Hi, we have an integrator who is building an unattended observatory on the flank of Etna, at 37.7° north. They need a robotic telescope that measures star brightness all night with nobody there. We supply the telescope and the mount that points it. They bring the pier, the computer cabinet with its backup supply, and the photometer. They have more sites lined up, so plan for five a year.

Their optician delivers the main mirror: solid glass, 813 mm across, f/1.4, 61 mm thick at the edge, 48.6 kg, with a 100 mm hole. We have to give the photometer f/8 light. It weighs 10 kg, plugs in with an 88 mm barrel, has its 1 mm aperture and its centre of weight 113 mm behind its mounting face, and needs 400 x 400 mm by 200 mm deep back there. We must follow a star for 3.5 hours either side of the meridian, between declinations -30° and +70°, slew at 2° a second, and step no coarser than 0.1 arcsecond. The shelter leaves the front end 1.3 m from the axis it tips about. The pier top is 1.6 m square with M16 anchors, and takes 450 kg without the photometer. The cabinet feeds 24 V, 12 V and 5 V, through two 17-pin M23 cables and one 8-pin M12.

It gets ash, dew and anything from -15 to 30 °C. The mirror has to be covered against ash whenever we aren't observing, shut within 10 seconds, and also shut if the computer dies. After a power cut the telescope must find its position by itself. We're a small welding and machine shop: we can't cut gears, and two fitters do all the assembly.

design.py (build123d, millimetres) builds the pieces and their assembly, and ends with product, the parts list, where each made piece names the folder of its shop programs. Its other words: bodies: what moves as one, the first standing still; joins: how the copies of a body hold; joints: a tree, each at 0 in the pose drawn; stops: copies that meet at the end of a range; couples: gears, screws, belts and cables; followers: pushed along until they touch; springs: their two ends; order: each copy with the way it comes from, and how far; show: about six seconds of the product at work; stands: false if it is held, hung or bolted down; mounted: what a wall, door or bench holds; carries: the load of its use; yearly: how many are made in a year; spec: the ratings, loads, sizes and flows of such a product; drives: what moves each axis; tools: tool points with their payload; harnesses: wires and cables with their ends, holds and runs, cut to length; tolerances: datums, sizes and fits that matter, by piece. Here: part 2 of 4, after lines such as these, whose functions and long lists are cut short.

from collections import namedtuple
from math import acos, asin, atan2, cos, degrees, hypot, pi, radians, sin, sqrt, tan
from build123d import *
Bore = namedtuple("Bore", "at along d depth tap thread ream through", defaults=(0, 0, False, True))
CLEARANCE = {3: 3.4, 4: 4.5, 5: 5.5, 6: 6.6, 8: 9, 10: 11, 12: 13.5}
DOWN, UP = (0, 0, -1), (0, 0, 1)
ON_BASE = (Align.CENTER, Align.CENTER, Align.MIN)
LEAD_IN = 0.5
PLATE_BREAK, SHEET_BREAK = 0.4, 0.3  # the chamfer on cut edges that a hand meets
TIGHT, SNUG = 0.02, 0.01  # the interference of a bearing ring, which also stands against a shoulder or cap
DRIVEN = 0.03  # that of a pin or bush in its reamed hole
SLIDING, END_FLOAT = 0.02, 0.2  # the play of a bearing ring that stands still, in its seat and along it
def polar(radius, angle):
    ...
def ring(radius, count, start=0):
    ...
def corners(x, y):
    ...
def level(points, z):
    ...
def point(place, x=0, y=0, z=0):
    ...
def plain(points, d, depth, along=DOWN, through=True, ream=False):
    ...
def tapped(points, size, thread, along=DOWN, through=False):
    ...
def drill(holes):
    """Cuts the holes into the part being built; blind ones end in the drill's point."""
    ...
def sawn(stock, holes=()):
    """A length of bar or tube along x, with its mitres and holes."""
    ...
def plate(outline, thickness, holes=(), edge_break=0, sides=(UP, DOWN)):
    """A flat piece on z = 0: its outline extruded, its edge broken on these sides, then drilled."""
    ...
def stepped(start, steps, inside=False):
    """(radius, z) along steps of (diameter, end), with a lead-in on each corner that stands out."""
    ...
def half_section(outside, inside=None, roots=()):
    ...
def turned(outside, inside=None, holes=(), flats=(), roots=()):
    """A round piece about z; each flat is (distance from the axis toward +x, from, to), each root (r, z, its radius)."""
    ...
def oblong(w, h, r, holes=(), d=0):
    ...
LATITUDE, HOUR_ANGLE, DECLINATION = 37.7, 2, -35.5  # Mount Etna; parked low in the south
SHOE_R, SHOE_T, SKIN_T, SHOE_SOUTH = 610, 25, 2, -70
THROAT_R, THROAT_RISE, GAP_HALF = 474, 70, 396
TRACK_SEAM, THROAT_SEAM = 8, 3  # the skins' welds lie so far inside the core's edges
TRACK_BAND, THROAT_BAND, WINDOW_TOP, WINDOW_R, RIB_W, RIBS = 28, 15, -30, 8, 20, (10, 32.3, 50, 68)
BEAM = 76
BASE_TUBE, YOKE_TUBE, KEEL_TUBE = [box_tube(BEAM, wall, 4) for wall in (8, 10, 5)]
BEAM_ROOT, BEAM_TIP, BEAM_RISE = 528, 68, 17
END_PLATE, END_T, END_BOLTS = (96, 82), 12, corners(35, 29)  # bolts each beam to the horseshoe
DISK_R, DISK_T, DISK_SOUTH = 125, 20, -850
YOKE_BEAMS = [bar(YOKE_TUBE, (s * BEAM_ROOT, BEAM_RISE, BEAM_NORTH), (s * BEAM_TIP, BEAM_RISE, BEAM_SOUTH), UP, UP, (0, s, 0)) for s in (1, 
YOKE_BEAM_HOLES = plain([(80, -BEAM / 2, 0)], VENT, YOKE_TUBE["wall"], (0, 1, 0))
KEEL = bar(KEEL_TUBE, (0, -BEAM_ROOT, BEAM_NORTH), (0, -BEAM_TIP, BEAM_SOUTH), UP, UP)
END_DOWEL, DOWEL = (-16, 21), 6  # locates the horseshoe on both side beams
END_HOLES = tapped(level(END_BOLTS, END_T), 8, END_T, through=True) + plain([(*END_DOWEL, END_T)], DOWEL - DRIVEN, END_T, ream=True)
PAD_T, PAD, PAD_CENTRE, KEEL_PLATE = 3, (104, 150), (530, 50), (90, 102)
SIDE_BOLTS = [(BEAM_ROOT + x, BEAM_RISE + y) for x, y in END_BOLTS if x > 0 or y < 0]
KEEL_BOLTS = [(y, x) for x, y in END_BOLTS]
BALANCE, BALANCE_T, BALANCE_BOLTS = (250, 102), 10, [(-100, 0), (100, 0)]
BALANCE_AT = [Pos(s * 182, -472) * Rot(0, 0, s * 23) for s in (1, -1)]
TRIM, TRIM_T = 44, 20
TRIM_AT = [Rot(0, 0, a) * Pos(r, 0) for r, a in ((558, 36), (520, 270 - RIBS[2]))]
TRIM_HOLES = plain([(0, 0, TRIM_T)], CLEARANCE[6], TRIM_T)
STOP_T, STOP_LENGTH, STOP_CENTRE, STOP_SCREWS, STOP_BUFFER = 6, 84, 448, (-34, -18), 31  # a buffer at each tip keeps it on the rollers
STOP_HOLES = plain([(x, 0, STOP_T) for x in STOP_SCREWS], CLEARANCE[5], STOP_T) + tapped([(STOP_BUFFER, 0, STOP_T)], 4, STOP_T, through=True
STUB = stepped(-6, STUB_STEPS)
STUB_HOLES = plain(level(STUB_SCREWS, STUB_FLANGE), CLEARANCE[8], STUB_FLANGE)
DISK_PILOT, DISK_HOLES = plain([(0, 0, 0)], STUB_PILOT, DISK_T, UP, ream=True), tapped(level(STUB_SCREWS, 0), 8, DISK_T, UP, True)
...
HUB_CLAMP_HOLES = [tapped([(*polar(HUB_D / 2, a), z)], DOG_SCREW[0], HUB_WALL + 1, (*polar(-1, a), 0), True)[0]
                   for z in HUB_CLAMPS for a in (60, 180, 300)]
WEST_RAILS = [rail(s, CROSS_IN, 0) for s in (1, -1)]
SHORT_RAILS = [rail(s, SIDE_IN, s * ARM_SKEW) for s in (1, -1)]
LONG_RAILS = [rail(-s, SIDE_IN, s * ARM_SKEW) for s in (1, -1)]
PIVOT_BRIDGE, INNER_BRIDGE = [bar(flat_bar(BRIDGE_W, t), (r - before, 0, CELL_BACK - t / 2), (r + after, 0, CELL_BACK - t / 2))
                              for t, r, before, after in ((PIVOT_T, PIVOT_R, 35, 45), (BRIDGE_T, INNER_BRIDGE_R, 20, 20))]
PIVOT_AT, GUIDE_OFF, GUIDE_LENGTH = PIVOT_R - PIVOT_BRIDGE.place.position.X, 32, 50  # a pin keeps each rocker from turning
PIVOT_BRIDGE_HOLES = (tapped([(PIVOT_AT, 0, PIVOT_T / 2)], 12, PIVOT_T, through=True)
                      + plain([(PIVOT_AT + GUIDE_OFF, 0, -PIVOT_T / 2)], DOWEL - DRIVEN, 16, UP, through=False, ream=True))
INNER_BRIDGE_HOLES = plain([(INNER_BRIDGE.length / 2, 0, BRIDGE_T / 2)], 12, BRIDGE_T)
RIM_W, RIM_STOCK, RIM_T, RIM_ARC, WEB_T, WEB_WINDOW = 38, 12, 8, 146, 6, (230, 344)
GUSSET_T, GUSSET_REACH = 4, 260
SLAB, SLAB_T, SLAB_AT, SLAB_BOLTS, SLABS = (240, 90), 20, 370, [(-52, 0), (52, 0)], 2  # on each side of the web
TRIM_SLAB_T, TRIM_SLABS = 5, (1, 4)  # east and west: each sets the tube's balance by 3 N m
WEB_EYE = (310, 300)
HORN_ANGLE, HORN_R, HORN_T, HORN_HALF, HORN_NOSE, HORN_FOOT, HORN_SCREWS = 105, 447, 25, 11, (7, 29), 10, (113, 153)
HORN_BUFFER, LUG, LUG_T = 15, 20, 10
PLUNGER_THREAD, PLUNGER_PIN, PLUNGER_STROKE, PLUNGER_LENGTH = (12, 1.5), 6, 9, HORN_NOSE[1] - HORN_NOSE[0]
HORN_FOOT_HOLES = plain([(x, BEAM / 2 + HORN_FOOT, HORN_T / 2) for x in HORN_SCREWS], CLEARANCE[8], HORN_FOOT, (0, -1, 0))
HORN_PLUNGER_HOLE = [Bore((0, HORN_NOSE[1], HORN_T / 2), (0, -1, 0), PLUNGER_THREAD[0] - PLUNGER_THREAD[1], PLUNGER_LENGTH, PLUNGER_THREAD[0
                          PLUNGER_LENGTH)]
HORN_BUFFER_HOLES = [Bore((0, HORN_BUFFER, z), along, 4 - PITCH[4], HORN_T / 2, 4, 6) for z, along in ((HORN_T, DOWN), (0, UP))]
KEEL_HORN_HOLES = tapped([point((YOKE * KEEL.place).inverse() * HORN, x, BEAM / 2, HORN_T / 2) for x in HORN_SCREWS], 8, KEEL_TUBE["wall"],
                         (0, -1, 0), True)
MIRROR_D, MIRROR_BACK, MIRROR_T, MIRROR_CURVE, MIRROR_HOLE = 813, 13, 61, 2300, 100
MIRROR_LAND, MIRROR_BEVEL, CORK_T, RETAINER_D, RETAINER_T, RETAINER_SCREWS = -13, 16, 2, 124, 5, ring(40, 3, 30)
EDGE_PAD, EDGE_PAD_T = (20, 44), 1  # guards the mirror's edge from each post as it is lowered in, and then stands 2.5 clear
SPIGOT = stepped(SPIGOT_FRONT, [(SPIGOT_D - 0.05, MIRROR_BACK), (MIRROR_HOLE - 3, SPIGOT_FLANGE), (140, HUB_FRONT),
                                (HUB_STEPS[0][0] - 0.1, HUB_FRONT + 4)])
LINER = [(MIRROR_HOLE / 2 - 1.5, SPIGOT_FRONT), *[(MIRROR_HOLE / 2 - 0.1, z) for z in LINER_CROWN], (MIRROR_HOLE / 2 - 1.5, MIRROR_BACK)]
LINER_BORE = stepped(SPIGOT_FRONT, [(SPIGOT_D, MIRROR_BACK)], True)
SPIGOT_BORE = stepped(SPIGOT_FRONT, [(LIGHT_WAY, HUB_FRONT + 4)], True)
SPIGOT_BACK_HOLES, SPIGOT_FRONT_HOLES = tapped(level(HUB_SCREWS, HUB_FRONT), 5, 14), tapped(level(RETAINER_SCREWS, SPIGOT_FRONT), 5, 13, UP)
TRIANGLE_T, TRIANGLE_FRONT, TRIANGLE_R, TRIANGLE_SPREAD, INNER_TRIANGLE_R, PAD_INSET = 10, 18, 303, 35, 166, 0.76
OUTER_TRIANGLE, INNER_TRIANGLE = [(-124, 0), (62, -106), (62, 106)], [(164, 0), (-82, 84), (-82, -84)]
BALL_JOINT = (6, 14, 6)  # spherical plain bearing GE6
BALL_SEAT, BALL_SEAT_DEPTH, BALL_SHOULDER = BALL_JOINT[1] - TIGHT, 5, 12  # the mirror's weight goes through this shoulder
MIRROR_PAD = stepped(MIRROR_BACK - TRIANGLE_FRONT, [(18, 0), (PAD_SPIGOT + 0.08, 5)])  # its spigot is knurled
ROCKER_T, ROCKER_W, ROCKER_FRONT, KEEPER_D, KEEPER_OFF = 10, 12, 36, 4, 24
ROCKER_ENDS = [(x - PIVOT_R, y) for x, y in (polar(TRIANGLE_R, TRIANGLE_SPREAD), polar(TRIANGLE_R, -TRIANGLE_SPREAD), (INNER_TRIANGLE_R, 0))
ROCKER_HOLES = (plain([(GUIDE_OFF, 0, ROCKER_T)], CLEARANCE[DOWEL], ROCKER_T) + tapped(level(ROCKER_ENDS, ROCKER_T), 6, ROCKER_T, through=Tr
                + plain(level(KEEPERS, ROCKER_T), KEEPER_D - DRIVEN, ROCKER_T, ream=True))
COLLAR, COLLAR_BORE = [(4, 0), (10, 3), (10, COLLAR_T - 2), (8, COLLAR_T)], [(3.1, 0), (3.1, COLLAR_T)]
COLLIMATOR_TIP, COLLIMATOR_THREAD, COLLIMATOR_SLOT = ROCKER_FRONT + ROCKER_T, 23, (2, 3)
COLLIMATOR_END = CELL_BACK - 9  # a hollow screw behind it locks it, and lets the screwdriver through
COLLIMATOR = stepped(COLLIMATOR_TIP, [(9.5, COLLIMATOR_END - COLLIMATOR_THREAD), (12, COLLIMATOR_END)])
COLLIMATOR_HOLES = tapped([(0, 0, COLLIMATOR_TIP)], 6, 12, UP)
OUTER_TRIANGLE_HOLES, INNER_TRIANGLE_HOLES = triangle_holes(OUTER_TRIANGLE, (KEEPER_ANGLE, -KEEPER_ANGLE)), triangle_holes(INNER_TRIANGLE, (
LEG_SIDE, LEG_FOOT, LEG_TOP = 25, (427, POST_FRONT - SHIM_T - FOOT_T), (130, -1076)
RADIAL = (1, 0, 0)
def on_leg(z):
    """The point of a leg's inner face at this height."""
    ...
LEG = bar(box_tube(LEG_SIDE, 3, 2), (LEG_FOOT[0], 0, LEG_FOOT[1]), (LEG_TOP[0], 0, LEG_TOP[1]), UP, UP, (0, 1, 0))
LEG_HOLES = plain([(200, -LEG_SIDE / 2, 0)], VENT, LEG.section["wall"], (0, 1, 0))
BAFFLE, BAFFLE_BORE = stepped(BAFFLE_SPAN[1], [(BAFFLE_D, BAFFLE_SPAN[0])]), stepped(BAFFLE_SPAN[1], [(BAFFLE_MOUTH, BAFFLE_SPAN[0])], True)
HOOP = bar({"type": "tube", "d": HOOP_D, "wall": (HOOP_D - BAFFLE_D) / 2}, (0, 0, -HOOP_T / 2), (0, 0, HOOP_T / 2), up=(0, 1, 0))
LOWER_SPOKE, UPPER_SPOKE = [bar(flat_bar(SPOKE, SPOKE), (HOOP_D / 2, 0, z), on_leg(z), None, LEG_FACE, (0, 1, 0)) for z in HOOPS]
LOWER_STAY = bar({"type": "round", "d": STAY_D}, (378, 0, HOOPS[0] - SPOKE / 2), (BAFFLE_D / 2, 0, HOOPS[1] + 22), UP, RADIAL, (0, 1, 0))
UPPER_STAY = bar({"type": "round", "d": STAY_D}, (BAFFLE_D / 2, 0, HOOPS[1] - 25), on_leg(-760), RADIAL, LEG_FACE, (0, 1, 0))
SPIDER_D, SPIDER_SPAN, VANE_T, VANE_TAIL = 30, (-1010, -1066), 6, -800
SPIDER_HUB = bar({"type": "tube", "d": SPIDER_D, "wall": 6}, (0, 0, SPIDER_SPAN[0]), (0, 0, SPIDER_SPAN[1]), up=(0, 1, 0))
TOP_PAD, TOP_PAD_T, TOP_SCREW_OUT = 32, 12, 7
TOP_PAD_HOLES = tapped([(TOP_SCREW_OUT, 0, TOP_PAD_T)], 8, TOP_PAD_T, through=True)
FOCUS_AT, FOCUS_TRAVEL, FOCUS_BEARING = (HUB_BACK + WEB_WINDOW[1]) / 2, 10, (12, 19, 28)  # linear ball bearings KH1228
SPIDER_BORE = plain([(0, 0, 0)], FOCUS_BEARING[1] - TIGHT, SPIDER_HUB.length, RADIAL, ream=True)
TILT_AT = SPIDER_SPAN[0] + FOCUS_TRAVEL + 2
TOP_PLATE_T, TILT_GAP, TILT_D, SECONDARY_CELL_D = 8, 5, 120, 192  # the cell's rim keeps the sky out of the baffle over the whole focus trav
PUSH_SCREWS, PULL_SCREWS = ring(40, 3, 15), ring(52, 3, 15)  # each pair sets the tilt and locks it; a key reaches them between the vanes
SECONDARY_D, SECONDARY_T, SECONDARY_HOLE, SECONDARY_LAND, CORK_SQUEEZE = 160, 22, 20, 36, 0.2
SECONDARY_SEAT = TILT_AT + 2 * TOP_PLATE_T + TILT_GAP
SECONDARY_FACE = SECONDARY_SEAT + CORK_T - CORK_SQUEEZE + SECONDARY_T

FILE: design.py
TO_PRIME_FOCUS, TO_FOCUS = SECONDARY_FACE - MIRROR_LAND + MIRROR_CURVE / 2, FOCUS_AT - SECONDARY_FACE
SECONDARY_CURVE = 2 * TO_PRIME_FOCUS * TO_FOCUS / (TO_FOCUS - TO_PRIME_FOCUS)
SECONDARY_GRIP = SECONDARY_FACE - SECONDARY_SEAT  # the bush bottoms on the cell, so that only the cork presses the glass
SECONDARY_BUSH = stepped(0, [(SECONDARY_HOLE - 0.1, SECONDARY_GRIP), (SECONDARY_LAND - 2, SECONDARY_GRIP + 3)])
SECONDARY_BUSH_BORE = [(CLEARANCE[6] / 2, 0), (CLEARANCE[6] / 2, SECONDARY_BUSH[-1][1])]
SECONDARY_WASHER = (6.4, 18, 1.6)  # ISO 7093: spreads the screw's load over the whole bush
SECONDARY_CELL_HOLES = (tapped([(0, 0, TOP_PLATE_T)], 6, TOP_PLATE_T, through=True)
                        + tapped(level(PULL_SCREWS, TOP_PLATE_T), 5, TOP_PLATE_T, through=True))
FOCUS_SHAFT_END = TILT_AT - SPIDER_SPAN[1] + FOCUS_TRAVEL
FOCUS_SHAFT_STEPS = [(FOCUS_BEARING[0] - SNUG, FOCUS_SHAFT_END)]
FOCUS_SHAFT = stepped(0, FOCUS_SHAFT_STEPS)
FOCUS_SHAFT_HOLES = tapped([(0, 0, 0)], 6, 12, UP) + tapped([(0, 0, FOCUS_SHAFT_END)], 4, 10)
FOCUS_BRIDGE_AT, FOCUS_BRIDGE_R, FOCUS_ARM = TILT_AT - LEG_TOP[1] + TOP_PAD_T, 30, 16
# The guide rod runs in a slot of the bridge: it keeps the secondary from turning, and its shoulder and washer end the travel
FOCUS_GUIDE_AT, FOCUS_GUIDE_D, FOCUS_GUIDE_END = (42, 45), 8, FOCUS_BRIDGE_AT + TOP_PLATE_T + FOCUS_TRAVEL
FOCUS_GUIDE = stepped(0, [(13, FOCUS_BRIDGE_AT - FOCUS_TRAVEL), (FOCUS_GUIDE_D - 0.2, FOCUS_GUIDE_END)])
FOCUS_GUIDE_HOLES = tapped([(0, 0, 0)], 6, 12, UP) + tapped([(0, 0, FOCUS_GUIDE_END)], 4, 11)
TILT_FIXINGS = plain([(0, 0, 0), (*polar(*FOCUS_GUIDE_AT), 0)], CLEARANCE[6], TOP_PLATE_T, UP)
TILT_HOLES = (TILT_FIXINGS + plain(level(PULL_SCREWS, 0), CLEARANCE[5], TOP_PLATE_T, UP) + tapped(level(PUSH_SCREWS, 0), 5, TOP_PLATE_T, UP, True))
FOCUS_MOTOR, FOCUS_MOTOR_BOLTS, FOCUS_MOTOR_PILOT, LEAD_SCREW = (42, 34), corners(15.5, 15.5), 22, (6.35, 70)  # NEMA 17
FOCUS_SOCKET, LEAD_SCREW_STUD = (28, 0, 26), 8


# ---------------------------------------------------------------- base pieces

def make_north_beam():
    return sawn(NORTH_BEAM, NORTH_BEAM_HOLES)


def beam_cap_outline():
    return oblong(BEAM, BEAM, BASE_TUBE["r"])


def make_north_cap():
    return plate(beam_cap_outline(), NORTH_CAP_T)


def make_west_beam():
    return sawn(WEST_BEAM, side_beam_holes(1))


def make_east_beam():
    return sawn(EAST_BEAM, side_beam_holes(-1))


def make_south_nose():
    return sawn(NOSE, NOSE_HOLES)


def make_drive_post():
    return sawn(POSTS[0], DRIVE_POST_VENT + DRIVE_POST_HOLES)


def make_idler_post():
    return sawn(POSTS[1], IDLER_POST_VENT)


def make_post_cap():
    return plate(beam_cap_outline(), POST_CAP_T, POST_CAP_HOLES + POST_CAP_DOWEL_HOLES, PLATE_BREAK, [UP])


def cheek_outline():
    peak = CHEEK_TOP * tan(radians(FRAME_LATITUDE))
    with BuildSketch() as outline:
        Polygon((0, 0), (SIDE_RUN + NOSE_DEPTH - 3 - CHEEK_TOE, 0), (peak + 22, CHEEK_TOP), (peak, CHEEK_TOP), align=None)
        fillet(outline.vertices().group_by(Axis.Y)[-1], 6)
    return outline.sketch


def make_cheek():
    return plate(cheek_outline(), CHEEK_T)


def seat_plate_outline():
    low, high = SEAT_PLATE_SPAN
    with BuildSketch() as outline:
        with Locations((0, (low + high) / 2)):
            RectangleRounded(2 * CHEEK_IN, high - low, 2)
    return outline.sketch


def make_seat_plate():
    return plate(seat_plate_outline(), SEAT_PLATE_T, SEAT_PLATE_HOLES, PLATE_BREAK, [UP])


def socket_plate_outline():
    with BuildSketch() as outline:
        RectangleRounded(*SOCKET_PLATE, 2)
        with Locations(*SOCKETS):
            Circle(DRIVE_SOCKET.d / 2 + 0.15, mode=Mode.SUBTRACT)
        with Locations(SIGNAL_AT):
            Circle(SIGNAL_SOCKET.d / 2 + 0.15, mode=Mode.SUBTRACT)
    return outline.sketch


def make_socket_plate():
    return plate(socket_plate_outline(), SOCKET_PLATE_T)


def make_tie_bar():
    half = TIE_BAR_SPAN / 2
    with BuildPart() as piece:
        with BuildLine(Plane.XZ):
            FilletPolyline((-half, 0), (-half, TIE_BAR_RISE), (half, TIE_BAR_RISE), (half, 0), radius=TIE_BAR_R)
        with BuildSketch():
            with Locations((-half, 0)):
                Circle(TIE_BAR_D / 2)
        sweep()
    return piece.part


def bracket(height):
    """A hold-down angle: the foot runs toward -x under the beam, the upright leans with the beam's side."""
    upright = Plane.XY.rotated((0, BRACKET_LEAN, 0))
    lean, across = tan(radians(BRACKET_LEAN)), BRACKET_T / cos(radians(BRACKET_LEAN))
    top = [tuple(upright.from_local_coords((x, 0, height)))[::2] for x in (BRACKET_T, 0)]
    with BuildPart() as piece:
        with BuildSketch(Plane.XZ) as section:
            Polygon((-BRACKET_FOOT, 0), (across, 0), *top, (BRACKET_T * lean, BRACKET_T), (-BRACKET_FOOT, BRACKET_T), align=None)
            fillet(section.vertices().sort_by_distance((across, 0, 0))[0], BRACKET_R + BRACKET_T)
            fillet(section.vertices().sort_by_distance((0, BRACKET_T, 0))[0], BRACKET_R)
        extrude(amount=BRACKET_W / 2, both=True)
        with BuildSketch():
            with Locations((-ANCHOR_AT, 0)):
                SlotOverall(*ANCHOR_SLOT)
        extrude(amount=BRACKET_T, mode=Mode.SUBTRACT)
        with BuildSketch(Plane((0, 0, 0), x_dir=upright.z_dir, z_dir=upright.x_dir)):
            with Locations((height - BRACKET_BOLT_DROP, 0)):
                SlotOverall(*BRACKET_SLOT)
        extrude(amount=BRACKET_T, mode=Mode.SUBTRACT)
    return piece.part


def make_north_bracket():
    return bracket(BRACKET_HEIGHTS[0])


def make_south_bracket():
    return bracket(BRACKET_HEIGHTS[1])


def make_south_housing():
    return turned(CUP, CUP_BORE, CUP_HOLES)


# ---------------------------------------------------------------- drive pieces

def roller_housing(half, seat, slot, holes):
    """Two cheeks on a floor, bored through in line; the driven rim dips between them."""
    with BuildPart() as piece:
        with BuildSketch():
            with Locations((0, (HOUSING_TOP - seat) / 2)):
                Rectangle(2 * half, HOUSING_TOP + seat)
            Circle((ROLLER_BEARING[1] + SLIDING) / 2, mode=Mode.SUBTRACT)
        extrude(amount=-HOUSING_LENGTH)
        chamfer(piece.edges().filter_by(GeomType.CIRCLE), LEAD_IN)
        with Locations((0, HOUSING_FLOOR, slot[0])):
            Box(2 * half, HOUSING_TOP - HOUSING_FLOOR, slot[1] - slot[0], align=(Align.CENTER, Align.MIN, Align.MIN), mode=Mode.SUBTRACT)
        drill(CAP_THREADS[0] + CAP_THREADS[1] + holes)
    return piece.part


def make_polar_housing():
    return roller_housing(POLAR_HALF, POLAR_SEAT, POLAR_SLOT, POLAR_HOUSING_HOLES + POLAR_DOWEL_HOLES + POLAR_GUARD_HOLES)


def make_dec_housing():
    return roller_housing(DEC_HALF, DEC_SEAT, DEC_SLOT, DEC_HOUSING_HOLES + DEC_GUARD_HOLES)


def guard_outline(reach):
    return oblong(2 * reach + 10, GUARD_H, 2, [(-reach, GUARD_SINK), (reach, GUARD_SINK)], CLEARANCE[4])


def make_polar_guard():
    return plate(guard_outline(POLAR_GUARD_REACH), GUARD_T, (), PLATE_BREAK, [UP])


def make_dec_guard():
    return plate(guard_outline(DEC_GUARD_REACH), GUARD_T, (), PLATE_BREAK, [UP])


def make_drive_roller():
    return turned(stepped(ROLLER_START, DRIVE_ROLLER_STEPS), flats=[ROLLER_FLAT], roots=ROLLER_ROOTS)


def make_idle_roller():
    return turned(stepped(ROLLER_START, ROLLER_STEPS), roots=ROLLER_ROOTS)


def make_bearing_cap():
    return turned(CAP, cap_bore(CAP), CAP_HOLES)


def make_nose_cap():
    section = half_section(NOSE_CAP, cap_bore(NOSE_CAP))
    with BuildPart() as piece:
        revolve(section, Axis.Z)
        with Locations(*level(CAP_SCREWS, NOSE_CAP_T)):
            CounterBoreHole(CLEARANCE[4] / 2, NOSE_CAP_SINK / 2, NOSE_CAP_T - NOSE_CAP_SEAT)
    return piece.part


def drive_plate_outline(drive, rim, stays=()):
    """Carries roller end, lay axle, motor and sensor board; axle and motor sit in slots along their belts."""
    (lx, ly), (mx, my) = drive.lay, drive.motor
    pull = degrees(atan2(my - ly, mx - lx))
    with BuildSketch() as outline:
        Polygon(*rim, align=None)
        fillet(outline.vertices(), 8)
        Circle(CAP_RECESS / 2, mode=Mode.SUBTRACT)
        with Locations(drive.lay):
            SlotCenterToCenter(TAKE_UP, CLEARANCE[6], rotation=degrees(atan2(ly, lx)), mode=Mode.SUBTRACT)
        with Locations(drive.motor):
            SlotCenterToCenter(TAKE_UP, NEMA_PILOT + 0.4, rotation=pull, mode=Mode.SUBTRACT)
            with Locations(*NEMA_BOLTS):
                SlotCenterToCenter(TAKE_UP, CLEARANCE[4], rotation=pull, mode=Mode.SUBTRACT)
        if stays:
            with Locations(*stays):
                Circle(CLEARANCE[6] / 2, mode=Mode.SUBTRACT)
    return outline.sketch


def drive_plate_holes(drive):
    sensor_screws = [point(drive.sensor, x, y, DRIVE_T) for x, y in SENSOR_SCREWS]
    return plain(level(CAP_SCREWS, DRIVE_T), CLEARANCE[4], DRIVE_T) + plain(sensor_screws, CLEARANCE[3], DRIVE_T)


def polar_plate_outline():
    rim = [(-31, 22), (-40, -70), (-103, -95), (-103, -163), (-30, -163), (96, -128), (96, -96), (62, -60), (62, 0), (96, 14), (96, 40), (46, 38),
           (31, 22)]
    return drive_plate_outline(POLAR_DRIVE, rim, [(0, -POLAR_SEAT - POST_CAP_T - x) for x in PLATE_STAYS])


def make_polar_plate():
    return plate(polar_plate_outline(), DRIVE_T, drive_plate_holes(POLAR_DRIVE))


def dec_plate_outline():
    rim = [(-27, 22), (-144, -38), (-144, -70), (-46, -182), (22, -182), (40, -20), (96, 20), (96, 42), (50, 40), (27, 22)]
    return drive_plate_outline(DEC_DRIVE, rim)


def make_dec_plate():
    return plate(dec_plate_outline(), DRIVE_T, drive_plate_holes(DEC_DRIVE))


def make_lay_axle():
    return turned(AXLE, holes=AXLE_HOLES)


def make_lay_sleeve():
    return turned(SLEEVE, SLEEVE_BORE, flats=[SLEEVE_FLAT])


def axle_block_outline():
    return oblong(*AXLE_BLOCK, 2)


def make_axle_block():
    return plate(axle_block_outline(), AXLE_BLOCK_T, AXLE_BLOCK_HOLES)


LEAF_HOLES = plain(level(LEAF_SCREWS + [(CATCH_AT, 0)], LEAF_T), CLEARANCE[5], LEAF_T) + tapped([(SPRING_AT, 0, LEAF_T)], 8, LEAF_T, through=True)
LEAF_DOWEL_HOLES = plain([(LEAF_PAD_AT + x, y, LEAF_T) for x, y in LEAF_DOWELS], DOWEL + SNUG, LEAF_T, ream=True)


def leaf_outline():
    head, tail, end = HOUSING_LENGTH / 2 - 2, LEAF_PAD[1] / 2, LEAF_PAD_AT + LEAF_PAD[0] / 2
    edge = [(-DEC_HALF - 2, head), (DEC_HALF + 2, head), (80, tail), (end, tail)]
    with BuildSketch() as outline:
        Polygon(*[(x, -y) for x, y in edge], *edge[::-1], align=None)
        fillet(outline.vertices(), 4)
        with Locations(*[(LEAF_PAD_AT + x, y) for x, y in LEAF_BOLTS]):
            Circle(CLEARANCE[8] / 2, mode=Mode.SUBTRACT)
    return outline.sketch


def make_roller_arm():
    return plate(leaf_outline(), LEAF_T, LEAF_HOLES + LEAF_DOWEL_HOLES)


def arm_pad_outline():
    return oblong(*LEAF_PAD, 2)


def make_arm_pad():
    return plate(arm_pad_outline(), LEAF_PAD_T, LEAF_PAD_HOLES + LEAF_PAD_DOWEL_HOLES, PLATE_BREAK, [UP])


def jack_boss_outline():
    return oblong(JACK_BOSS, JACK_BOSS, 3)


def make_jack_boss():
    return plate(jack_boss_outline(), JACK_BOSS_T, JACK_BOSS_HOLES)


def make_spring_seat():
    return turned(SPRING_SEAT, SPRING_SEAT_BORE)


def make_preload_spring():
    """The coils are drawn as their sleeve"""
    return washer(SPRING_D - 2 * SPRING_WIRE, SPRING_D, SPRING_FITTED)


def make_sensor_board():
    return plate(oblong(*SENSOR_BOARD, BOARD_CORNER, SENSOR_SCREWS, 3.2), BOARD_T)


# ---------------------------------------------------------------- yoke pieces

def spots(places, points):
    return [point(place, x, y)[:2] for place in places for x, y in points]


BEAM_BOLT_HOLES = plain(level([(s * x, y) for s in (1, -1) for x, y in SIDE_BOLTS] + [(x, y - BEAM_ROOT) for x, y in KEEL_BOLTS], SHOE_T),
                        CLEARANCE[8], SHOE_T)
BALANCE_HOLES = plain(level(spots(BALANCE_AT, BALANCE_BOLTS), SHOE_T), CLEARANCE[8], SHOE_T)
SHOE_BLOCK_HOLES = tapped(level(spots(BLOCK_AT, BLOCK_SCREWS), SHOE_T), 6, 12)
SHOE_DOWEL_HOLES = plain(level(spots(BLOCK_AT, BLOCK_DOWELS), SHOE_T), DOWEL - DRIVEN, SHOE_T, ream=True)
SHOE_TRIM_HOLES = tapped(level(spots(TRIM_AT, [(0, 0)]), 0), 6, 12, UP)
SHOE_STOP_HOLES = [hole for s in (1, -1) for hole in tapped([(s * GAP_HALF, STOP_CENTRE + y, SHOE_T / 2) for y in STOP_SCREWS], 5, 12, (s, 0, 0))]
SHOE_END_DOWEL_HOLES = plain([(s * BEAM_ROOT + END_DOWEL[0], BEAM_RISE + END_DOWEL[1], SHOE_T) for s in (1, -1)], DOWEL + SNUG, SHOE_T, ream=True)
SHOE_THROUGH_HOLES = BEAM_BOLT_HOLES + BALANCE_HOLES + SHOE_END_DOWEL_HOLES
NORTH_SKIN_HOLES, SOUTH_SKIN_HOLES = [[Bore((*h.at[:2], SKIN_T), DOWN, max(h.d, CLEARANCE[6]), SKIN_T) for h in SHOE_THROUGH_HOLES + own]
                                      for own in (SHOE_BLOCK_HOLES + SHOE_DOWEL_HOLES, SHOE_TRIM_HOLES)]
SHOE_HOLES = SHOE_THROUGH_HOLES + SHOE_BLOCK_HOLES + SHOE_DOWEL_HOLES + SHOE_TRIM_HOLES + SHOE_STOP_HOLES


def horseshoe_outline(radius=SHOE_R):
    with BuildSketch() as windows:
        Circle(SHOE_R - TRACK_BAND)
        with Locations((0, THROAT_RISE)):
            Circle(THROAT_R + THROAT_BAND, mode=Mode.SUBTRACT)
        with Locations((0, WINDOW_TOP)):
            Rectangle(2 * SHOE_R, SHOE_R, align=(Align.CENTER, Align.MAX), mode=Mode.INTERSECT)
        Rectangle(KEEL_PLATE[0], 2 * SHOE_R, mode=Mode.SUBTRACT)
        with Locations(*[Rot(0, 0, s * a) for a in RIBS for s in (1, -1)]):
            Rectangle(RIB_W, 2 * SHOE_R, mode=Mode.SUBTRACT)
        fillet(windows.vertices(), WINDOW_R)
    with BuildSketch() as outline:
        Circle(radius)
        with Locations((0, THROAT_RISE)):
            Circle(THROAT_R, mode=Mode.SUBTRACT)
            Rectangle(2 * GAP_HALF, SHOE_R, align=(Align.CENTER, Align.MIN), mode=Mode.SUBTRACT)
        add(windows.sketch, mode=Mode.SUBTRACT)
    return outline.sketch


def make_horseshoe():
    return plate(horseshoe_outline(), SHOE_T, SHOE_HOLES, PLATE_BREAK)


def skin_outline():
    with BuildSketch() as outline:
        Circle(SHOE_R - TRACK_SEAM)
        with Locations((0, THROAT_RISE)):
            Circle(THROAT_R + THROAT_SEAM, mode=Mode.SUBTRACT)
            Rectangle(2 * (GAP_HALF + THROAT_SEAM), SHOE_R, align=(Align.CENTER, Align.MIN), mode=Mode.SUBTRACT)
    return outline.sketch


def make_north_skin():
    return plate(skin_outline(), SKIN_T, NORTH_SKIN_HOLES, SHEET_BREAK, [UP])


def make_south_skin():
    return plate(skin_outline(), SKIN_T, SOUTH_SKIN_HOLES, SHEET_BREAK, [DOWN])


def track(radius, thickness, width, arc, edge_break=0):
    """A curved band about z, from +x on."""
    with BuildPart() as piece:
        with BuildSketch(Plane.XZ):
            with Locations((radius - thickness / 2, 0)):
                Rectangle(thickness, width)
        revolve(axis=Axis.Z, revolution_arc=arc)
        if edge_break:
            chamfer(piece.edges().filter_by(GeomType.CIRCLE), edge_break)
    return piece.part


def make_yoke_beam():
    return sawn(YOKE_BEAMS[0], YOKE_BEAM_HOLES)


def make_keel():
    return sawn(KEEL, KEEL_HOLES + KEEL_HORN_HOLES)


def end_plate_outline():
    return oblong(*END_PLATE, 4)

def make_end_plate():
    return plate(end_plate_outline(), END_T, END_HOLES, PLATE_BREAK, [UP])


def south_disk_outline():
    with BuildSketch() as outline:
        Circle(DISK_R)
    return outline.sketch


def make_south_disk():
    return plate(south_disk_outline(), DISK_T, DISK_PILOT + DISK_HOLES + GLAND_HOLE, PLATE_BREAK)


def make_south_stub():
    return turned(STUB, holes=STUB_HOLES)


def block_pad_outline():
    with BuildSketch() as outline:
        with Locations(PAD_CENTRE):
            RectangleRounded(*PAD, 3)
        with Locations(*SIDE_BOLTS):
            Circle(CLEARANCE[8] / 2, mode=Mode.SUBTRACT)
        with Locations(*spots(BLOCK_AT[:1], BLOCK_SCREWS + BLOCK_DOWELS)):
            Circle(CLEARANCE[6] / 2, mode=Mode.SUBTRACT)
    return outline.sketch


def make_block_pad():
    return plate(block_pad_outline(), PAD_T)


def keel_plate_outline():
    return oblong(*KEEL_PLATE, 3, KEEL_BOLTS, CLEARANCE[8])


def make_keel_plate():
    return plate(keel_plate_outline(), PAD_T)


def balance_plate_outline():
    return oblong(*BALANCE, 2, BALANCE_BOLTS, CLEARANCE[8])


def make_balance_plate():
    return plate(balance_plate_outline(), BALANCE_T)


def trim_block_outline():
    return oblong(TRIM, TRIM, 2)


def make_trim_block():
    return plate(trim_block_outline(), TRIM_T, TRIM_HOLES)


def tip_stop_outline():
    return oblong(STOP_LENGTH, SHOE_T, 11)


def make_tip_stop():
    return plate(tip_stop_outline(), STOP_T, STOP_HOLES)


def stop_horn_outline():
    """From its nose under the rim, round the rim's edge, to its foot on the side of the keel."""
    (tip, back), clear, foot, end = HORN_NOSE, RIM_W / 2 + 4, BEAM / 2, HORN_SCREWS[1] + 12
    with BuildSketch() as outline:
        Polygon((-HORN_HALF, tip), (HORN_HALF, tip), (HORN_HALF, clear), (30, clear), (60, foot), (end, foot), (end, foot + HORN_FOOT),
                (48, foot + HORN_FOOT), (HORN_HALF + 3, back), (-HORN_HALF, back), align=None)
        fillet(outline.vertices(), 2)
    return outline.sketch


def make_stop_horn():
    return plate(stop_horn_outline(), HORN_T, HORN_FOOT_HOLES + HORN_BUFFER_HOLES + HORN_PLUNGER_HOLE)


def make_dec_block():
    with BuildPart() as piece:
        with BuildSketch(Plane.XY.offset(BLOCK_FOOT)):
            Rectangle(BLOCK_LENGTH, BLOCK_WIDTH, align=(Align.MIN, Align.CENTER))
        extrude(amount=BLOCK_HEIGHT)
        with BuildSketch(Plane.YZ):
            Circle(BLOCK_SEAT / 2)
        extrude(amount=BLOCK_BORE, mode=Mode.SUBTRACT)
        chamfer(piece.edges().filter_by(GeomType.CIRCLE).sort_by(Axis.X)[0], LEAD_IN)
        drill(BLOCK_SCREW_HOLES + BLOCK_DOWEL_HOLES + BLOCK_JACK_HOLE)
    return piece.part


def make_thrust_disc():
    return turned(THRUST, THRUST_BORE)


def make_trunnion():
    return turned(TRUNNION, TRUNNION_BORE)


# ---------------------------------------------------------------- cell pieces

def make_trunnion_post():
    with BuildPart() as piece:
        with BuildSketch(Plane.XY.offset(CELL_BACK)):
            Rectangle(POST_T, POST_W)
        extrude(amount=POST_FRONT + CARRIER_T - CELL_BACK)
        with BuildSketch(Plane.YZ.offset(POST_T / 2)):
            Circle(TRUNNION_PILOT / 2)
        extrude(amount=-PILOT_DEPTH, mode=Mode.SUBTRACT)
        chamfer(piece.edges().filter_by(GeomType.CIRCLE).sort_by(Axis.X)[-1], LEAD_IN)
        drill(TRUNNION_THREAD + TRUNNION_FOOT_HOLES)
    return piece.part


def corner_post(thickness, holes):
    with BuildPart() as piece:
        with BuildSketch(Plane.XY.offset(CELL_BACK)):
            Rectangle(thickness, POST_W)
        extrude(amount=POST_FRONT - CELL_BACK)
        drill(holes)
    return piece.part


def make_top_post():
    return corner_post(POST_T, CORNER_FOOT_HOLES + CORNER_FINDER_HOLES)


def make_bottom_post():
    return corner_post(BOTTOM_POST_T, BOTTOM_FOOT_HOLES)


def make_right_cell_side():
    return sawn(CELL_SIDES[1], cell_side_holes(1))


def make_left_cell_side():
    return sawn(CELL_SIDES[-1], cell_side_holes(-1))


def make_cross_bar():
    return sawn(CROSS_BAR, CROSS_BAR_WAYS + CROSS_BAR_HOLES)


def make_hub():
    return turned(HUB, HUB_BORE, HUB_HOLES + HUB_CLAMP_HOLES)


def make_west_rail():
    return sawn(WEST_RAILS[0])


def make_short_rail():
    return sawn(SHORT_RAILS[0])


def make_long_rail():
    return sawn(LONG_RAILS[0])


def make_pivot_bridge():
    return sawn(PIVOT_BRIDGE, PIVOT_BRIDGE_HOLES)


def make_inner_bridge():
    return sawn(INNER_BRIDGE, INNER_BRIDGE_HOLES)


WEB_HOLES = plain(level(DEC_MAGNETS, WEB_T), MAGNET_D + 0.1, MAGNET_SUNK, through=False)
STOW_HOLE = plain([(*polar(HORN_R, HORN_ANGLE - DECLINATION), WEB_T)], CLEARANCE[PLUNGER_PIN], WEB_T)


def dec_web_outline():
    """A half disk with a window for the photometer."""
    with BuildSketch() as outline:
        Circle(RIM_R - RIM_T)
        with Locations((0, CELL_BACK)):
            Rectangle(2 * CELL_HALF - 4, RIM_R, align=(Align.CENTER, Align.MIN), mode=Mode.INTERSECT)
        RectangleRounded(2 * WEB_WINDOW[0], 2 * WEB_WINDOW[1], 4, mode=Mode.SUBTRACT)
        with Locations(*[(x, SLAB_AT + y) for x, y in SLAB_BOLTS], WEB_EYE):
            Circle(CLEARANCE[10] / 2, mode=Mode.SUBTRACT)
    return outline.sketch


def make_dec_web():
    return plate(dec_web_outline(), WEB_T, WEB_HOLES + STOW_HOLE, PLATE_BREAK)


def make_stop_lug():
    return plate(oblong(LUG, LUG, 1), LUG_T)


def make_socket_tab():
    return plate(oblong(SOCKET_TAB, SOCKET_TAB, 2, [(0, 0)], SIGNAL_SOCKET.d + 0.3), SOCKET_PLATE_T)


def make_dec_rim():
    return track(RIM_R, RIM_T, RIM_W, RIM_ARC, PLATE_BREAK)


def gusset_outline():
    height, land = WEB_WINDOW[1] - CELL_BACK, 3
    with BuildSketch() as outline:
        Polygon((0, 0), (GUSSET_REACH, 0), (GUSSET_REACH, land), (land, height), (0, height), align=None)
    return outline.sketch


def make_gusset():
    return plate(gusset_outline(), GUSSET_T)


def counterweight_outline():
    return oblong(*SLAB, 2)


SLAB_HOLES = plain(level(SLAB_BOLTS, SLAB_T), CLEARANCE[10], SLAB_T)


def make_counterweight():
    return plate(counterweight_outline(), SLAB_T, SLAB_HOLES)


def make_trim_slab():
    return plate(oblong(*SLAB, 2, SLAB_BOLTS, CLEARANCE[10]), TRIM_SLAB_T)


def make_mirror_sleeve():
    return turned(SPIGOT, SPIGOT_BORE, SPIGOT_BACK_HOLES + SPIGOT_FRONT_HOLES)


def make_mirror_liner():
    return turned(LINER, LINER_BORE)


def annulus(bore, outside, holes=(), d=0):
    with BuildSketch() as outline:
        Circle(outside / 2)
        Circle(bore / 2, mode=Mode.SUBTRACT)
        if holes:
            with Locations(*holes):
                Circle(d / 2, mode=Mode.SUBTRACT)
    return outline.sketch


def retainer_outline():
    return annulus(LIGHT_WAY, RETAINER_D, RETAINER_SCREWS, CLEARANCE[5])


def make_mirror_retainer():
    return plate(retainer_outline(), RETAINER_T)


def cork_outline():
    return annulus(MIRROR_HOLE, RETAINER_D)


def make_cork_ring():
    return plate(cork_outline(), CORK_T)


def make_edge_pad():
    return plate(oblong(*EDGE_PAD, 2), EDGE_PAD_T)


def triangle_outline(triangle):
    with BuildSketch() as outline:
        Polygon(*triangle, align=None)
        fillet(outline.vertices(), 2)
    return outline.sketch


def pivoted_plate(outline, thickness, holes):
    """A plate with a ball joint's seat at its origin."""
    with BuildPart() as piece:
        extrude(outline, amount=thickness, dir=UP)
        with Locations((0, 0, thickness)):
            CounterBoreHole(BALL_SHOULDER / 2, BALL_SEAT / 2, BALL_SEAT_DEPTH)
        drill(holes)
    return piece.part


def make_outer_triangle():
    return pivoted_plate(triangle_outline(OUTER_TRIANGLE), TRIANGLE_T, OUTER_TRIANGLE_HOLES)


def make_inner_triangle():
    return pivoted_plate(triangle_outline(INNER_TRIANGLE), TRIANGLE_T, INNER_TRIANGLE_HOLES)


def rocker_outline():
    ends = ROCKER_ENDS + [(GUIDE_OFF, 0)]
    with BuildSketch() as outline:
        Circle(BALL_JOINT[1])
        for x, y in ends:
            with Locations((x / 2, y / 2)):
                Rectangle(hypot(x, y), ROCKER_W, rotation=degrees(atan2(y, x)))
        with Locations(*ends):
            Circle(9)
    return outline.sketch


def make_rocker():
    return pivoted_plate(rocker_outline(), ROCKER_T, ROCKER_HOLES)


def make_pivot_collar():
    return turned(COLLAR, COLLAR_BORE)


def make_mirror_pad():
    return turned(MIRROR_PAD)


def make_collimation_screw():
    section = half_section(COLLIMATOR)
    with BuildPart() as piece:
        revolve(section, Axis.Z)
        with BuildSketch(Plane.XY.offset(COLLIMATOR_END)):
            Rectangle(14, COLLIMATOR_SLOT[0])
        extrude(amount=-COLLIMATOR_SLOT[1], mode=Mode.SUBTRACT)
        drill(COLLIMATOR_HOLES)
    return piece.part


def finder_ring_outline():
    with BuildSketch() as outline:
        Circle(FINDER_RING[1] / 2)
        with Locations((0, -FINDER_RISE)):
            Rectangle(POST_W, FINDER_FOOT, align=(Align.CENTER, Align.MIN))
            Rectangle(30, FINDER_RISE, align=(Align.CENTER, Align.MIN))
        Circle(FINDER_RING[0] / 2, mode=Mode.SUBTRACT)
    return outline.sketch


def make_finder_ring():
    return plate(finder_ring_outline(), FINDER_RING_T, FINDER_FOOT_HOLES + FINDER_AIM_HOLES)


# ---------------------------------------------------------------- mirror cover pieces

def petal_outline():
    """One quarter of the cover, in the cell's own x and y."""
    edge = (HINGE[0] + 6) * sqrt(2)
    last, (x, y) = PETAL_NOTCH[-1][0], REST_AT
    tab = [(x + PETAL_TAB, PETAL_REACH), (x + PETAL_TAB, y + PETAL_TAB), (x - PETAL_TAB, y + PETAL_TAB), (x - PETAL_TAB, PETAL_REACH)]
    with BuildSketch() as outline:
        Polygon((PETAL_EDGE, PETAL_EDGE), *PETAL_NOTCH, (last, edge - last), (edge - PETAL_REACH, PETAL_REACH), *tab, (PETAL_EDGE, PETAL_REACH),
                align=None)
        fillet(outline.vertices(), 5)
        Circle(PETAL_THROAT, mode=Mode.SUBTRACT)
        with Locations(*spots([Rot(0, 0, 45)], [(HINGE[0], s) for s in PETAL_SCREWS])):
            Circle(CLEARANCE[3] / 2, mode=Mode.SUBTRACT)
    return outline.sketch


def make_petal():
    return plate(petal_outline(), SHEET_T, edge_break=SHEET_BREAK)


def petal_rest_outline():
    return oblong(*REST, 1)


def make_petal_rest():
    return plate(petal_rest_outline(), STOP_T, REST_HOLES)


def flap_outline():
    tip, knee, heel = [(x + FLAP_GAP, y - FLAP_GAP) for x, y in PETAL_NOTCH]
    root, edge, rise = FLAP_AXIS - KNUCKLE_R - 1, PETAL_EDGE + FLAP_GAP, (heel[1] - knee[1]) / (heel[0] - knee[0])
    with BuildSketch() as outline:
        Polygon((tip[0] + 2 * FLAP_GAP, edge), (root, edge), (root, knee[1] + rise * (root - knee[0])), knee, align=None)
        fillet(outline.vertices(), 3)
        with Locations(*[(FLAP_AXIS - x, FLAP_HINGE_AT + y) for x, y in HINGE_SCREWS], *[(FINGER_AT, s) for s in FINGER_SCREWS]):
            Circle(CLEARANCE[3] / 2, mode=Mode.SUBTRACT)
    return outline.sketch


def make_flap():
    return plate(flap_outline(), SHEET_T)


def finger_outline():
    """From the side: the heel lies on the flap, the sole on the petal."""
    with BuildSketch() as outline:
        Polygon((FINGER_HEEL, SHEET_T), (FINGER_STEP, SHEET_T), (FINGER_STEP, 0), (FINGER_END, 0), (FINGER_END, FINGER_TIP),
                (FINGER_END - FINGER_TAPER, FINGER_H), (FINGER_HEEL, FINGER_H), align=None)
        fillet(outline.vertices(), LEAD_IN)
    return outline.sketch


def make_flap_finger():
    return plate(finger_outline(), FINGER_W, FINGER_HOLES)


def carrier_outline():
    (inner, outer), end = CARRIER_SPAN, FLAP_HINGE_AT + FLAP_HINGE[1] / 2
    edge = [(inner, end), (outer, end), (CELL_HALF, POST_W / 2)]
    with BuildSketch() as outline:
        Polygon(*[(x, -y) for x, y in edge], *edge[::-1], align=None)
        fillet(outline.vertices(), 3)
        with Locations(*[(POST_MID + x, y) for x, y in FOOT_BOLTS]):
            Circle(CLEARANCE[8] / 2, mode=Mode.SUBTRACT)
    return outline.sketch


def make_flap_carrier():
    return plate(carrier_outline(), CARRIER_T, CARRIER_HOLES)


def motor_bracket_outline():
    (hx, hy), (mx, my), half = HINGE, PETAL_MOTOR, GEARBOX / 2 + 1
    with BuildSketch() as outline:
        with BuildLine():
            Polyline((hx + HINGE_EYE, hy), (mx + half, my - half), (mx + half, my + half), (mx - half, my + half), (SIDE_OUT, CELL_BACK + TOE_T),
                     (SIDE_IN, CELL_BACK + TOE_T), (SIDE_IN, CELL_BACK), (SIDE_OUT, CELL_BACK), (SIDE_OUT, CELL_FRONT + 4), (mx, 20),
                     (hx - HINGE_EYE, hy))
            ThreePointArc((hx - HINGE_EYE, hy), (hx, hy - HINGE_EYE), (hx + HINGE_EYE, hy))
        make_face()
        with Locations(PETAL_MOTOR):
            Circle(GEAR_SHAFT, mode=Mode.SUBTRACT)
    return outline.sketch


def make_motor_bracket():
    return plate(motor_bracket_outline(), HINGE_PLATE_T, MOTOR_PLATE_HOLES)


def hinge_strut_outline():
    hx, hy = HINGE
    with BuildSketch() as outline:
        Polygon((SIDE_OUT, CELL_BACK - 4), (SIDE_OUT, CELL_FRONT), (hx - 6, hy - 3), (hx + 6, hy + 3), (SIDE_OUT + STRUT_FOOT, CELL_FRONT + 14),
                (SIDE_OUT + STRUT_FOOT, CELL_BACK - 4), align=None)
        with Locations(HINGE):
            Circle(STRUT_EYE)
    return outline.sketch


def make_hinge_strut():
    return plate(hinge_strut_outline(), HINGE_PLATE_T, EYE_HOLE + STRUT_FOOT_HOLES)


def make_hinge_rod():
    return turned(ROD, holes=ROD_HOLES, flats=ROD_FLATS)


def make_cover_board():
    return plate(oblong(*COVER_BOARD, BOARD_CORNER, COVER_BOARD_SCREWS, 3.2), BOARD_T)


# ---------------------------------------------------------------- truss pieces

def foot_outline():
    return oblong(POST_T + 2, POST_W, 2, FOOT_BOLTS, CLEARANCE[8])


def make_truss_foot():
    return plate(foot_outline(), FOOT_T)


def make_foot_spacer():
    return plate(foot_outline(), SHIM_T)


def make_truss_leg():
    return sawn(LEG, LEG_HOLES)


def make_baffle():
    return turned(BAFFLE, BAFFLE_BORE)


def make_baffle_hoop():
    return sawn(HOOP)


def make_lower_spoke():
    return sawn(LOWER_SPOKE)


def make_upper_spoke():
    return sawn(UPPER_SPOKE)


def make_lower_stay():
    return sawn(LOWER_STAY)


def make_upper_stay():
    return sawn(UPPER_STAY)


def make_spider_hub():
    return sawn(SPIDER_HUB, SPIDER_BORE)


def vane_outline():
    low, high = SPIDER_SPAN
    tail, knee = on_leg(VANE_TAIL)[0], (106, low)
    with BuildSketch() as outline:
        Polygon((SPIDER_D / 2, low), (SPIDER_D / 2, high), (on_leg(high)[0], high), (tail, VANE_TAIL), (tail - 5, VANE_TAIL), knee, align=None)
        fillet(outline.vertices().sort_by_distance((*knee, 0))[0], 80)
    return outline.sketch


def make_spider_vane():
    return plate(vane_outline(), VANE_T)


def top_pad_outline():
    return oblong(TOP_PAD, TOP_PAD, 2)


def make_top_pad():
    return plate(top_pad_outline(), TOP_PAD_T, TOP_PAD_HOLES, PLATE_BREAK, [UP])


# ---------------------------------------------------------------- secondary pieces

def disc(d):
    with BuildSketch() as outline:
        Circle(d / 2)
    return outline.sketch


def make_tilt_plate():
    return plate(disc(TILT_D), TOP_PLATE_T, TILT_HOLES)


def make_secondary_cell():
    return plate(disc(SECONDARY_CELL_D), TOP_PLATE_T, SECONDARY_CELL_HOLES)


def make_secondary_cork():
    return plate(annulus(SECONDARY_HOLE + 0.4, SECONDARY_LAND), CORK_T)


def make_secondary_bush():
    return turned(SECONDARY_BUSH, SECONDARY_BUSH_BORE)


def make_focus_shaft():
    return turned(FOCUS_SHAFT, holes=FOCUS_SHAFT_HOLES)


def make_focus_guide():
    return turned(FOCUS_GUIDE, holes=FOCUS_GUIDE_HOLES)


FOCUS_MOTOR_HOLES = plain(level(FOCUS_MOTOR_BOLTS, 0), CLEARANCE[3], TOP_PLATE_T, UP)
FOCUS_BRIDGE_HOLES = FOCUS_MOTOR_HOLES + plain(level(ring(LEG_TOP[0] + TOP_SCREW_OUT, 4), 0), CLEARANCE[8], TOP_PLATE_T, UP)


def focus_bridge_outline():
    """A cross in the shadow of the vanes, with a lobe for the guide rod."""
    reach, angle = FOCUS_GUIDE_AT
    with BuildSketch() as outline:
        Circle(FOCUS_BRIDGE_R)
        with PolarLocations(LEG_TOP[0], 4):
            Rectangle(LEG_TOP[0], FOCUS_ARM, align=(Align.MAX, Align.CENTER))
            RectangleRounded(TOP_PAD, TOP_PAD, 2)
        with Locations(polar(reach / 2, angle)):
            SlotCenterToCenter(reach, 22, rotation=angle)
        with Locations(polar(reach, angle)):
            SlotCenterToCenter(2, FOCUS_GUIDE_D, rotation=angle, mode=Mode.SUBTRACT)
        Circle(FOCUS_MOTOR_PILOT / 2 + 0.15, mode=Mode.SUBTRACT)
    return outline.sketch


def make_focus_bridge():
    return plate(focus_bridge_outline(), TOP_PLATE_T, FOCUS_BRIDGE_HOLES)


# ---------------------------------------------------------------- bought parts

ACROSS_FLATS = {3: 5.5, 5: 8, 6: 10, 8: 13, 10: 16, 16: 24, 20: 30}
WASHERS = {3: (3.2, 7, 0.5), 4: (4.3, 9, 0.8), 6: (6.4, 12, 1.6), 8: (8.4, 16, 1.6)}
STOP_WASHER = (4.3, 12, 1)


def washer(bore, outside, height):
    return plate(annulus(bore, outside), height)


def shank(d, length):
    return [(d / 2 - 0.1 * min(d, 6), -length), (d / 2, 0.1 * min(d, 6) - length), (d / 2, 0)]


def socket_screw(outside, key, depth):
    section = half_section(outside)
    with BuildPart() as piece:
        revolve(section, Axis.Z)
        with BuildSketch(Plane.XY.offset(outside[-1][1])):
            RegularPolygon(key / 2, 6, major_radius=False)
        extrude(amount=-depth, mode=Mode.SUBTRACT)
    return piece.part


def make_cap_screw(d, length):
    head, key = {3: (5.5, 2.5), 4: (7, 3), 5: (8.5, 4), 6: (10, 5), 8: (13, 6), 12: (18, 10)}[d]
    return socket_screw(shank(d, length) + [(head / 2, 0), (head / 2, 0.9 * d), (0.45 * head, d)], key, 0.55 * d)


def make_button_screw(d, length):
    head, key = {3: (5.7, 2), 4: (7.6, 2.5), 5: (9.5, 3), 6: (10.5, 4), 8: (14, 5)}[d]
    return socket_screw(shank(d, length) + [(head / 2, 0), (head / 2, 0.08 * d), (0.42 * head, 0.3 * d), (0.24 * head, 0.55 * d)], key, 0.33 * d)


def make_set_screw(d, length):
    return socket_screw(shank(d, length), d / 2, d / 2)


def make_dog_screw():
    (d, length), (tip, nose) = DOG_SCREW, DOG_POINT
    return socket_screw([(tip / 2, -length), (tip / 2, nose - length)] + shank(d, length - nose), d / 2, d / 2)

def make_hex_bolt(d, length):
    section = half_section(shank(d, length))
    with BuildPart() as piece:
        revolve(section, Axis.Z)
        with BuildSketch():
            RegularPolygon(ACROSS_FLATS[d] / 2, 6, major_radius=False)
        extrude(amount={8: 5.3, 10: 6.4}[d])
    return piece.part


def make_screw(standard, d, length):
    return {"ISO4762": make_cap_screw, "ISO7380": make_button_screw, "ISO4026": make_set_screw, "ISO4017": make_hex_bolt}[standard](d, length)


def make_lock_screw():
    with BuildPart() as piece:
        with BuildSketch():
            Circle(6)
            RegularPolygon(3, 6, major_radius=False, mode=Mode.SUBTRACT)
        extrude(amount=6)
    return piece.part


def make_nut(d, height, across=None):
    with BuildPart() as piece:
        with BuildSketch():
            RegularPolygon((across or ACROSS_FLATS[d]) / 2, 6, major_radius=False)
            Circle(d / 2, mode=Mode.SUBTRACT)
        extrude(amount=height)
    return piece.part


def make_pin(d, length):
    with BuildPart() as piece:
        Cylinder(d / 2, length, align=ON_BASE)
    return piece.part


def raceway(bore, outside, width, play=0):
    """Where a bearing's two rings part; the balls or rollers are drawn as a band of the outer ring"""
    land, groove = [bore / 2 + share * (outside - bore) + play for share in (0.16, 0.11)]
    low, high = 0.3 * width + play, 0.7 * width - play
    return [(land, 0), (land, low), (groove, low), (groove, high), (land, high), (land, width)]


def make_inner_ring(bore, outside, width):
    return turned(raceway(bore, outside, width), [(bore / 2, 0), (bore / 2, width)])


def make_outer_ring(bore, outside, width):
    return turned([(outside / 2, 0), (outside / 2, width)], raceway(bore, outside, width, SLIDING))


def make_seal(bore, outside, width):
    return turned([(outside / 2 + 0.05, 0), (outside / 2 + 0.05, width)],
                  [(outside / 2 - 2, 0), (outside / 2 - 2, width - 2), (bore / 2 + 2, width - 2), (bore / 2 + 2, 2), (bore / 2, 2), (bore / 2, 3),
                   (bore / 2 + 1, width)])


def make_bush():
    bore, seat, flange = BUSH[0] / 2, (BUSH[1] + DRIVEN) / 2, BUSH[2] / 2
    return turned([(flange, -1), (flange, 0), (seat, 0), (seat, HINGE_PLATE_T)], [(bore, -1), (bore, HINGE_PLATE_T)])


def make_ball_joint():
    bore, outside, width = BALL_JOINT
    return turned([(4, 0), (4.6, 1), (outside / 2, 1), (outside / 2, width - 1), (4.6, width - 1), (4, width)], [(bore / 2, 0), (bore / 2, width)])


SOLE_T, NORTH_STEM, SOUTH_STEM = 7, (16, 130), (20, 200)


def make_levelling_foot(d, length):
    """A threaded stem along z, on a swivel sole that lies flat on the pier."""
    with BuildPart() as piece:
        with Locations((0, 0, -2)):
            Cylinder(d / 2, length + 2, align=ON_BASE)
        with Locations(Rot(RAKE, 0, 0) * Pos(0, 0, -SOLE_T)):
            Cone(25, 18, SOLE_T, align=ON_BASE)
        with BuildSketch(Plane.XY.offset(length)):
            RegularPolygon(d / 4, 6, major_radius=False)
        extrude(amount=-d / 2, mode=Mode.SUBTRACT)
    return piece.part


def tip_radius(teeth):
    return teeth * XL_PITCH / (2 * pi) - 0.25


Pulley = namedtuple("Pulley", "teeth bore hub flanged windows", defaults=(False, 0))
MOTOR_PULLEY, LAY_PINION = Pulley(PINION_TEETH, NEMA_SHAFT, 22, True), Pulley(PINION_TEETH, SLEEVE_D, 36, True)
LAY_WHEEL = Pulley(WHEEL_TEETH, SLEEVE_D, 44)
POLAR_WHEEL, DEC_WHEEL = Pulley(WHEEL_TEETH, ROLLER_TAIL, 26, windows=6), Pulley(WHEEL_TEETH, ROLLER_TAIL, 26)
PETAL_PINION, PETAL_PULLEY = Pulley(PETAL_TEETH[0], GEAR_SHAFT, 17, True), Pulley(PETAL_TEETH[1], BUSH[0], 22)


def grub_height(pulley):
    return PULLEY_W + pulley.flanged + PULLEY_HUB / 2


def make_pulley(pulley):
    """An XL pulley: teeth from z = 0, then the hub, with its set screw toward +x."""
    r = tip_radius(pulley.teeth)
    with BuildPart() as piece:
        with BuildSketch():
            Circle(r)
            with PolarLocations(r, pulley.teeth):
                Polygon((-1.4, -0.65), (0.5, -1.35), (0.5, 1.35), (-1.4, 0.65), align=None, mode=Mode.SUBTRACT)
        extrude(amount=PULLEY_W)
        if pulley.flanged:
            with Locations((0, 0, -1), (0, 0, PULLEY_W)):
                Cylinder(r + 2.5, 1, align=ON_BASE)
        else:
            with BuildSketch(Plane.XY, Plane.XY.offset(PULLEY_W - 3)):
                Circle(r - 6)
                Circle(pulley.hub / 2, mode=Mode.SUBTRACT)
            extrude(amount=3, mode=Mode.SUBTRACT)
        Cylinder(pulley.hub / 2, PULLEY_W + pulley.flanged + PULLEY_HUB, align=ON_BASE)
        Hole(pulley.bore / 2)
        if pulley.windows:
            with PolarLocations(34, pulley.windows):
                Hole(12)
        drill(plain([(0, 0, grub_height(pulley))], 4, pulley.hub / 2, RADIAL))
    return piece.part


def make_belt(small, large, span):
    """The belt's back, round a large pulley at the origin and a small one along x; its teeth are left off"""
    with BuildPart() as piece:
        with BuildSketch(Plane.XY.offset((PULLEY_W - BELT_W) / 2)):
            for extra, mode in ((BELT_T, Mode.ADD), (0, Mode.SUBTRACT)):
                a, b = tip_radius(large) + extra, tip_radius(small) + extra
                nx, ny = polar(1, degrees(acos((a - b) / span)))
                with BuildLine():
                    ThreePointArc((a * nx, a * ny), (-a, 0), (a * nx, -a * ny))
                    Line((a * nx, -a * ny), (span + b * nx, -b * ny))
                    ThreePointArc((span + b * nx, -b * ny), (span + b, 0), (span + b * nx, b * ny))
                    Line((span + b * nx, b * ny), (a * nx, a * ny))
                make_face(mode=mode)
        extrude(amount=BELT_W)
    return piece.part


def make_stepper():
    with BuildPart() as piece:
        with BuildSketch():
            RectangleRounded(NEMA_SIDE, NEMA_SIDE, 4)
            with Locations(*NEMA_BOLTS):
                Circle(2, mode=Mode.SUBTRACT)
        extrude(amount=-5)
        with BuildSketch():
            Circle(STEPPER_R)
        extrude(amount=-STEPPER_LENGTH)
        fillet(piece.edges().sort_by(Axis.Z)[0], 3)
        Cylinder(NEMA_PILOT / 2, 1.6, align=ON_BASE)
        drill(plain([(0, 0, 1.6)], NEMA_SHAFT + 0.1, 41.7))
        with Locations(Plane(STEPPER_SOCKET, x_dir=UP, z_dir=(-1, 0, 0))):  # socket for Micro-Fit 2x2
            Box(10, 10, 8, align=ON_BASE)
            Box(7.2, 7.2, 6.2, align=ON_BASE, mode=Mode.SUBTRACT)
    return piece.part


def make_motor_shaft(d, inside, outside):
    return turned([(d / 2, -inside), (d / 2, outside)], flats=[(d / 2 - FLAT, outside - 16, outside)])


def make_gear_motor():
    with BuildPart() as piece:
        with BuildSketch():
            RectangleRounded(GEARBOX, GEARBOX, 4)
        extrude(amount=-GEARBOX_T)
        with BuildSketch():
            Circle(16)
        extrude(amount=-GEAR_MOTOR_LENGTH)
        fillet(piece.edges().sort_by(Axis.Z)[0], 2)
        drill(plain([(0, 0, 0)], GEAR_SHAFT + 0.1, 18.1) + plain(level(GEARBOX_SCREWS, 0), 3, 10))
        with Locations((0, 0, -GEAR_MOTOR_LENGTH)):  # socket for JST XH 2
            Box(7.5, 5.9, 5.2, align=ON_BASE, mode=Mode.SUBTRACT)
    return piece.part


def make_focus_motor():
    side, length = FOCUS_MOTOR
    with BuildPart() as piece:
        with BuildSketch() as outline:
            Rectangle(side, side)
            chamfer(outline.vertices(), 4)
        extrude(amount=length)
        with Locations((0, 0, -2)):
            Cylinder(FOCUS_MOTOR_PILOT / 2, 2, align=ON_BASE)
        drill(plain([(0, 0, length)], LEAD_SCREW[0] + 0.1, length + 2) + plain(level(FOCUS_MOTOR_BOLTS, 0), 3, 5, UP))
        with Locations(Plane(FOCUS_SOCKET, x_dir=(0, 1, 0), z_dir=(-1, 0, 0))):  # socket for JST XH 4
            Box(15, 8, 8, align=ON_BASE)
            Box(12.5, 5.9, 5.2, align=ON_BASE, mode=Mode.SUBTRACT)
    return piece.part


def make_focus_screw():
    """The motor's own lead screw, with an M4 stud; its thread is left plain"""
    d, length = LEAD_SCREW
    return turned(shank(4, LEAD_SCREW_STUD) + [(d / 2, 0), (d / 2, length)])
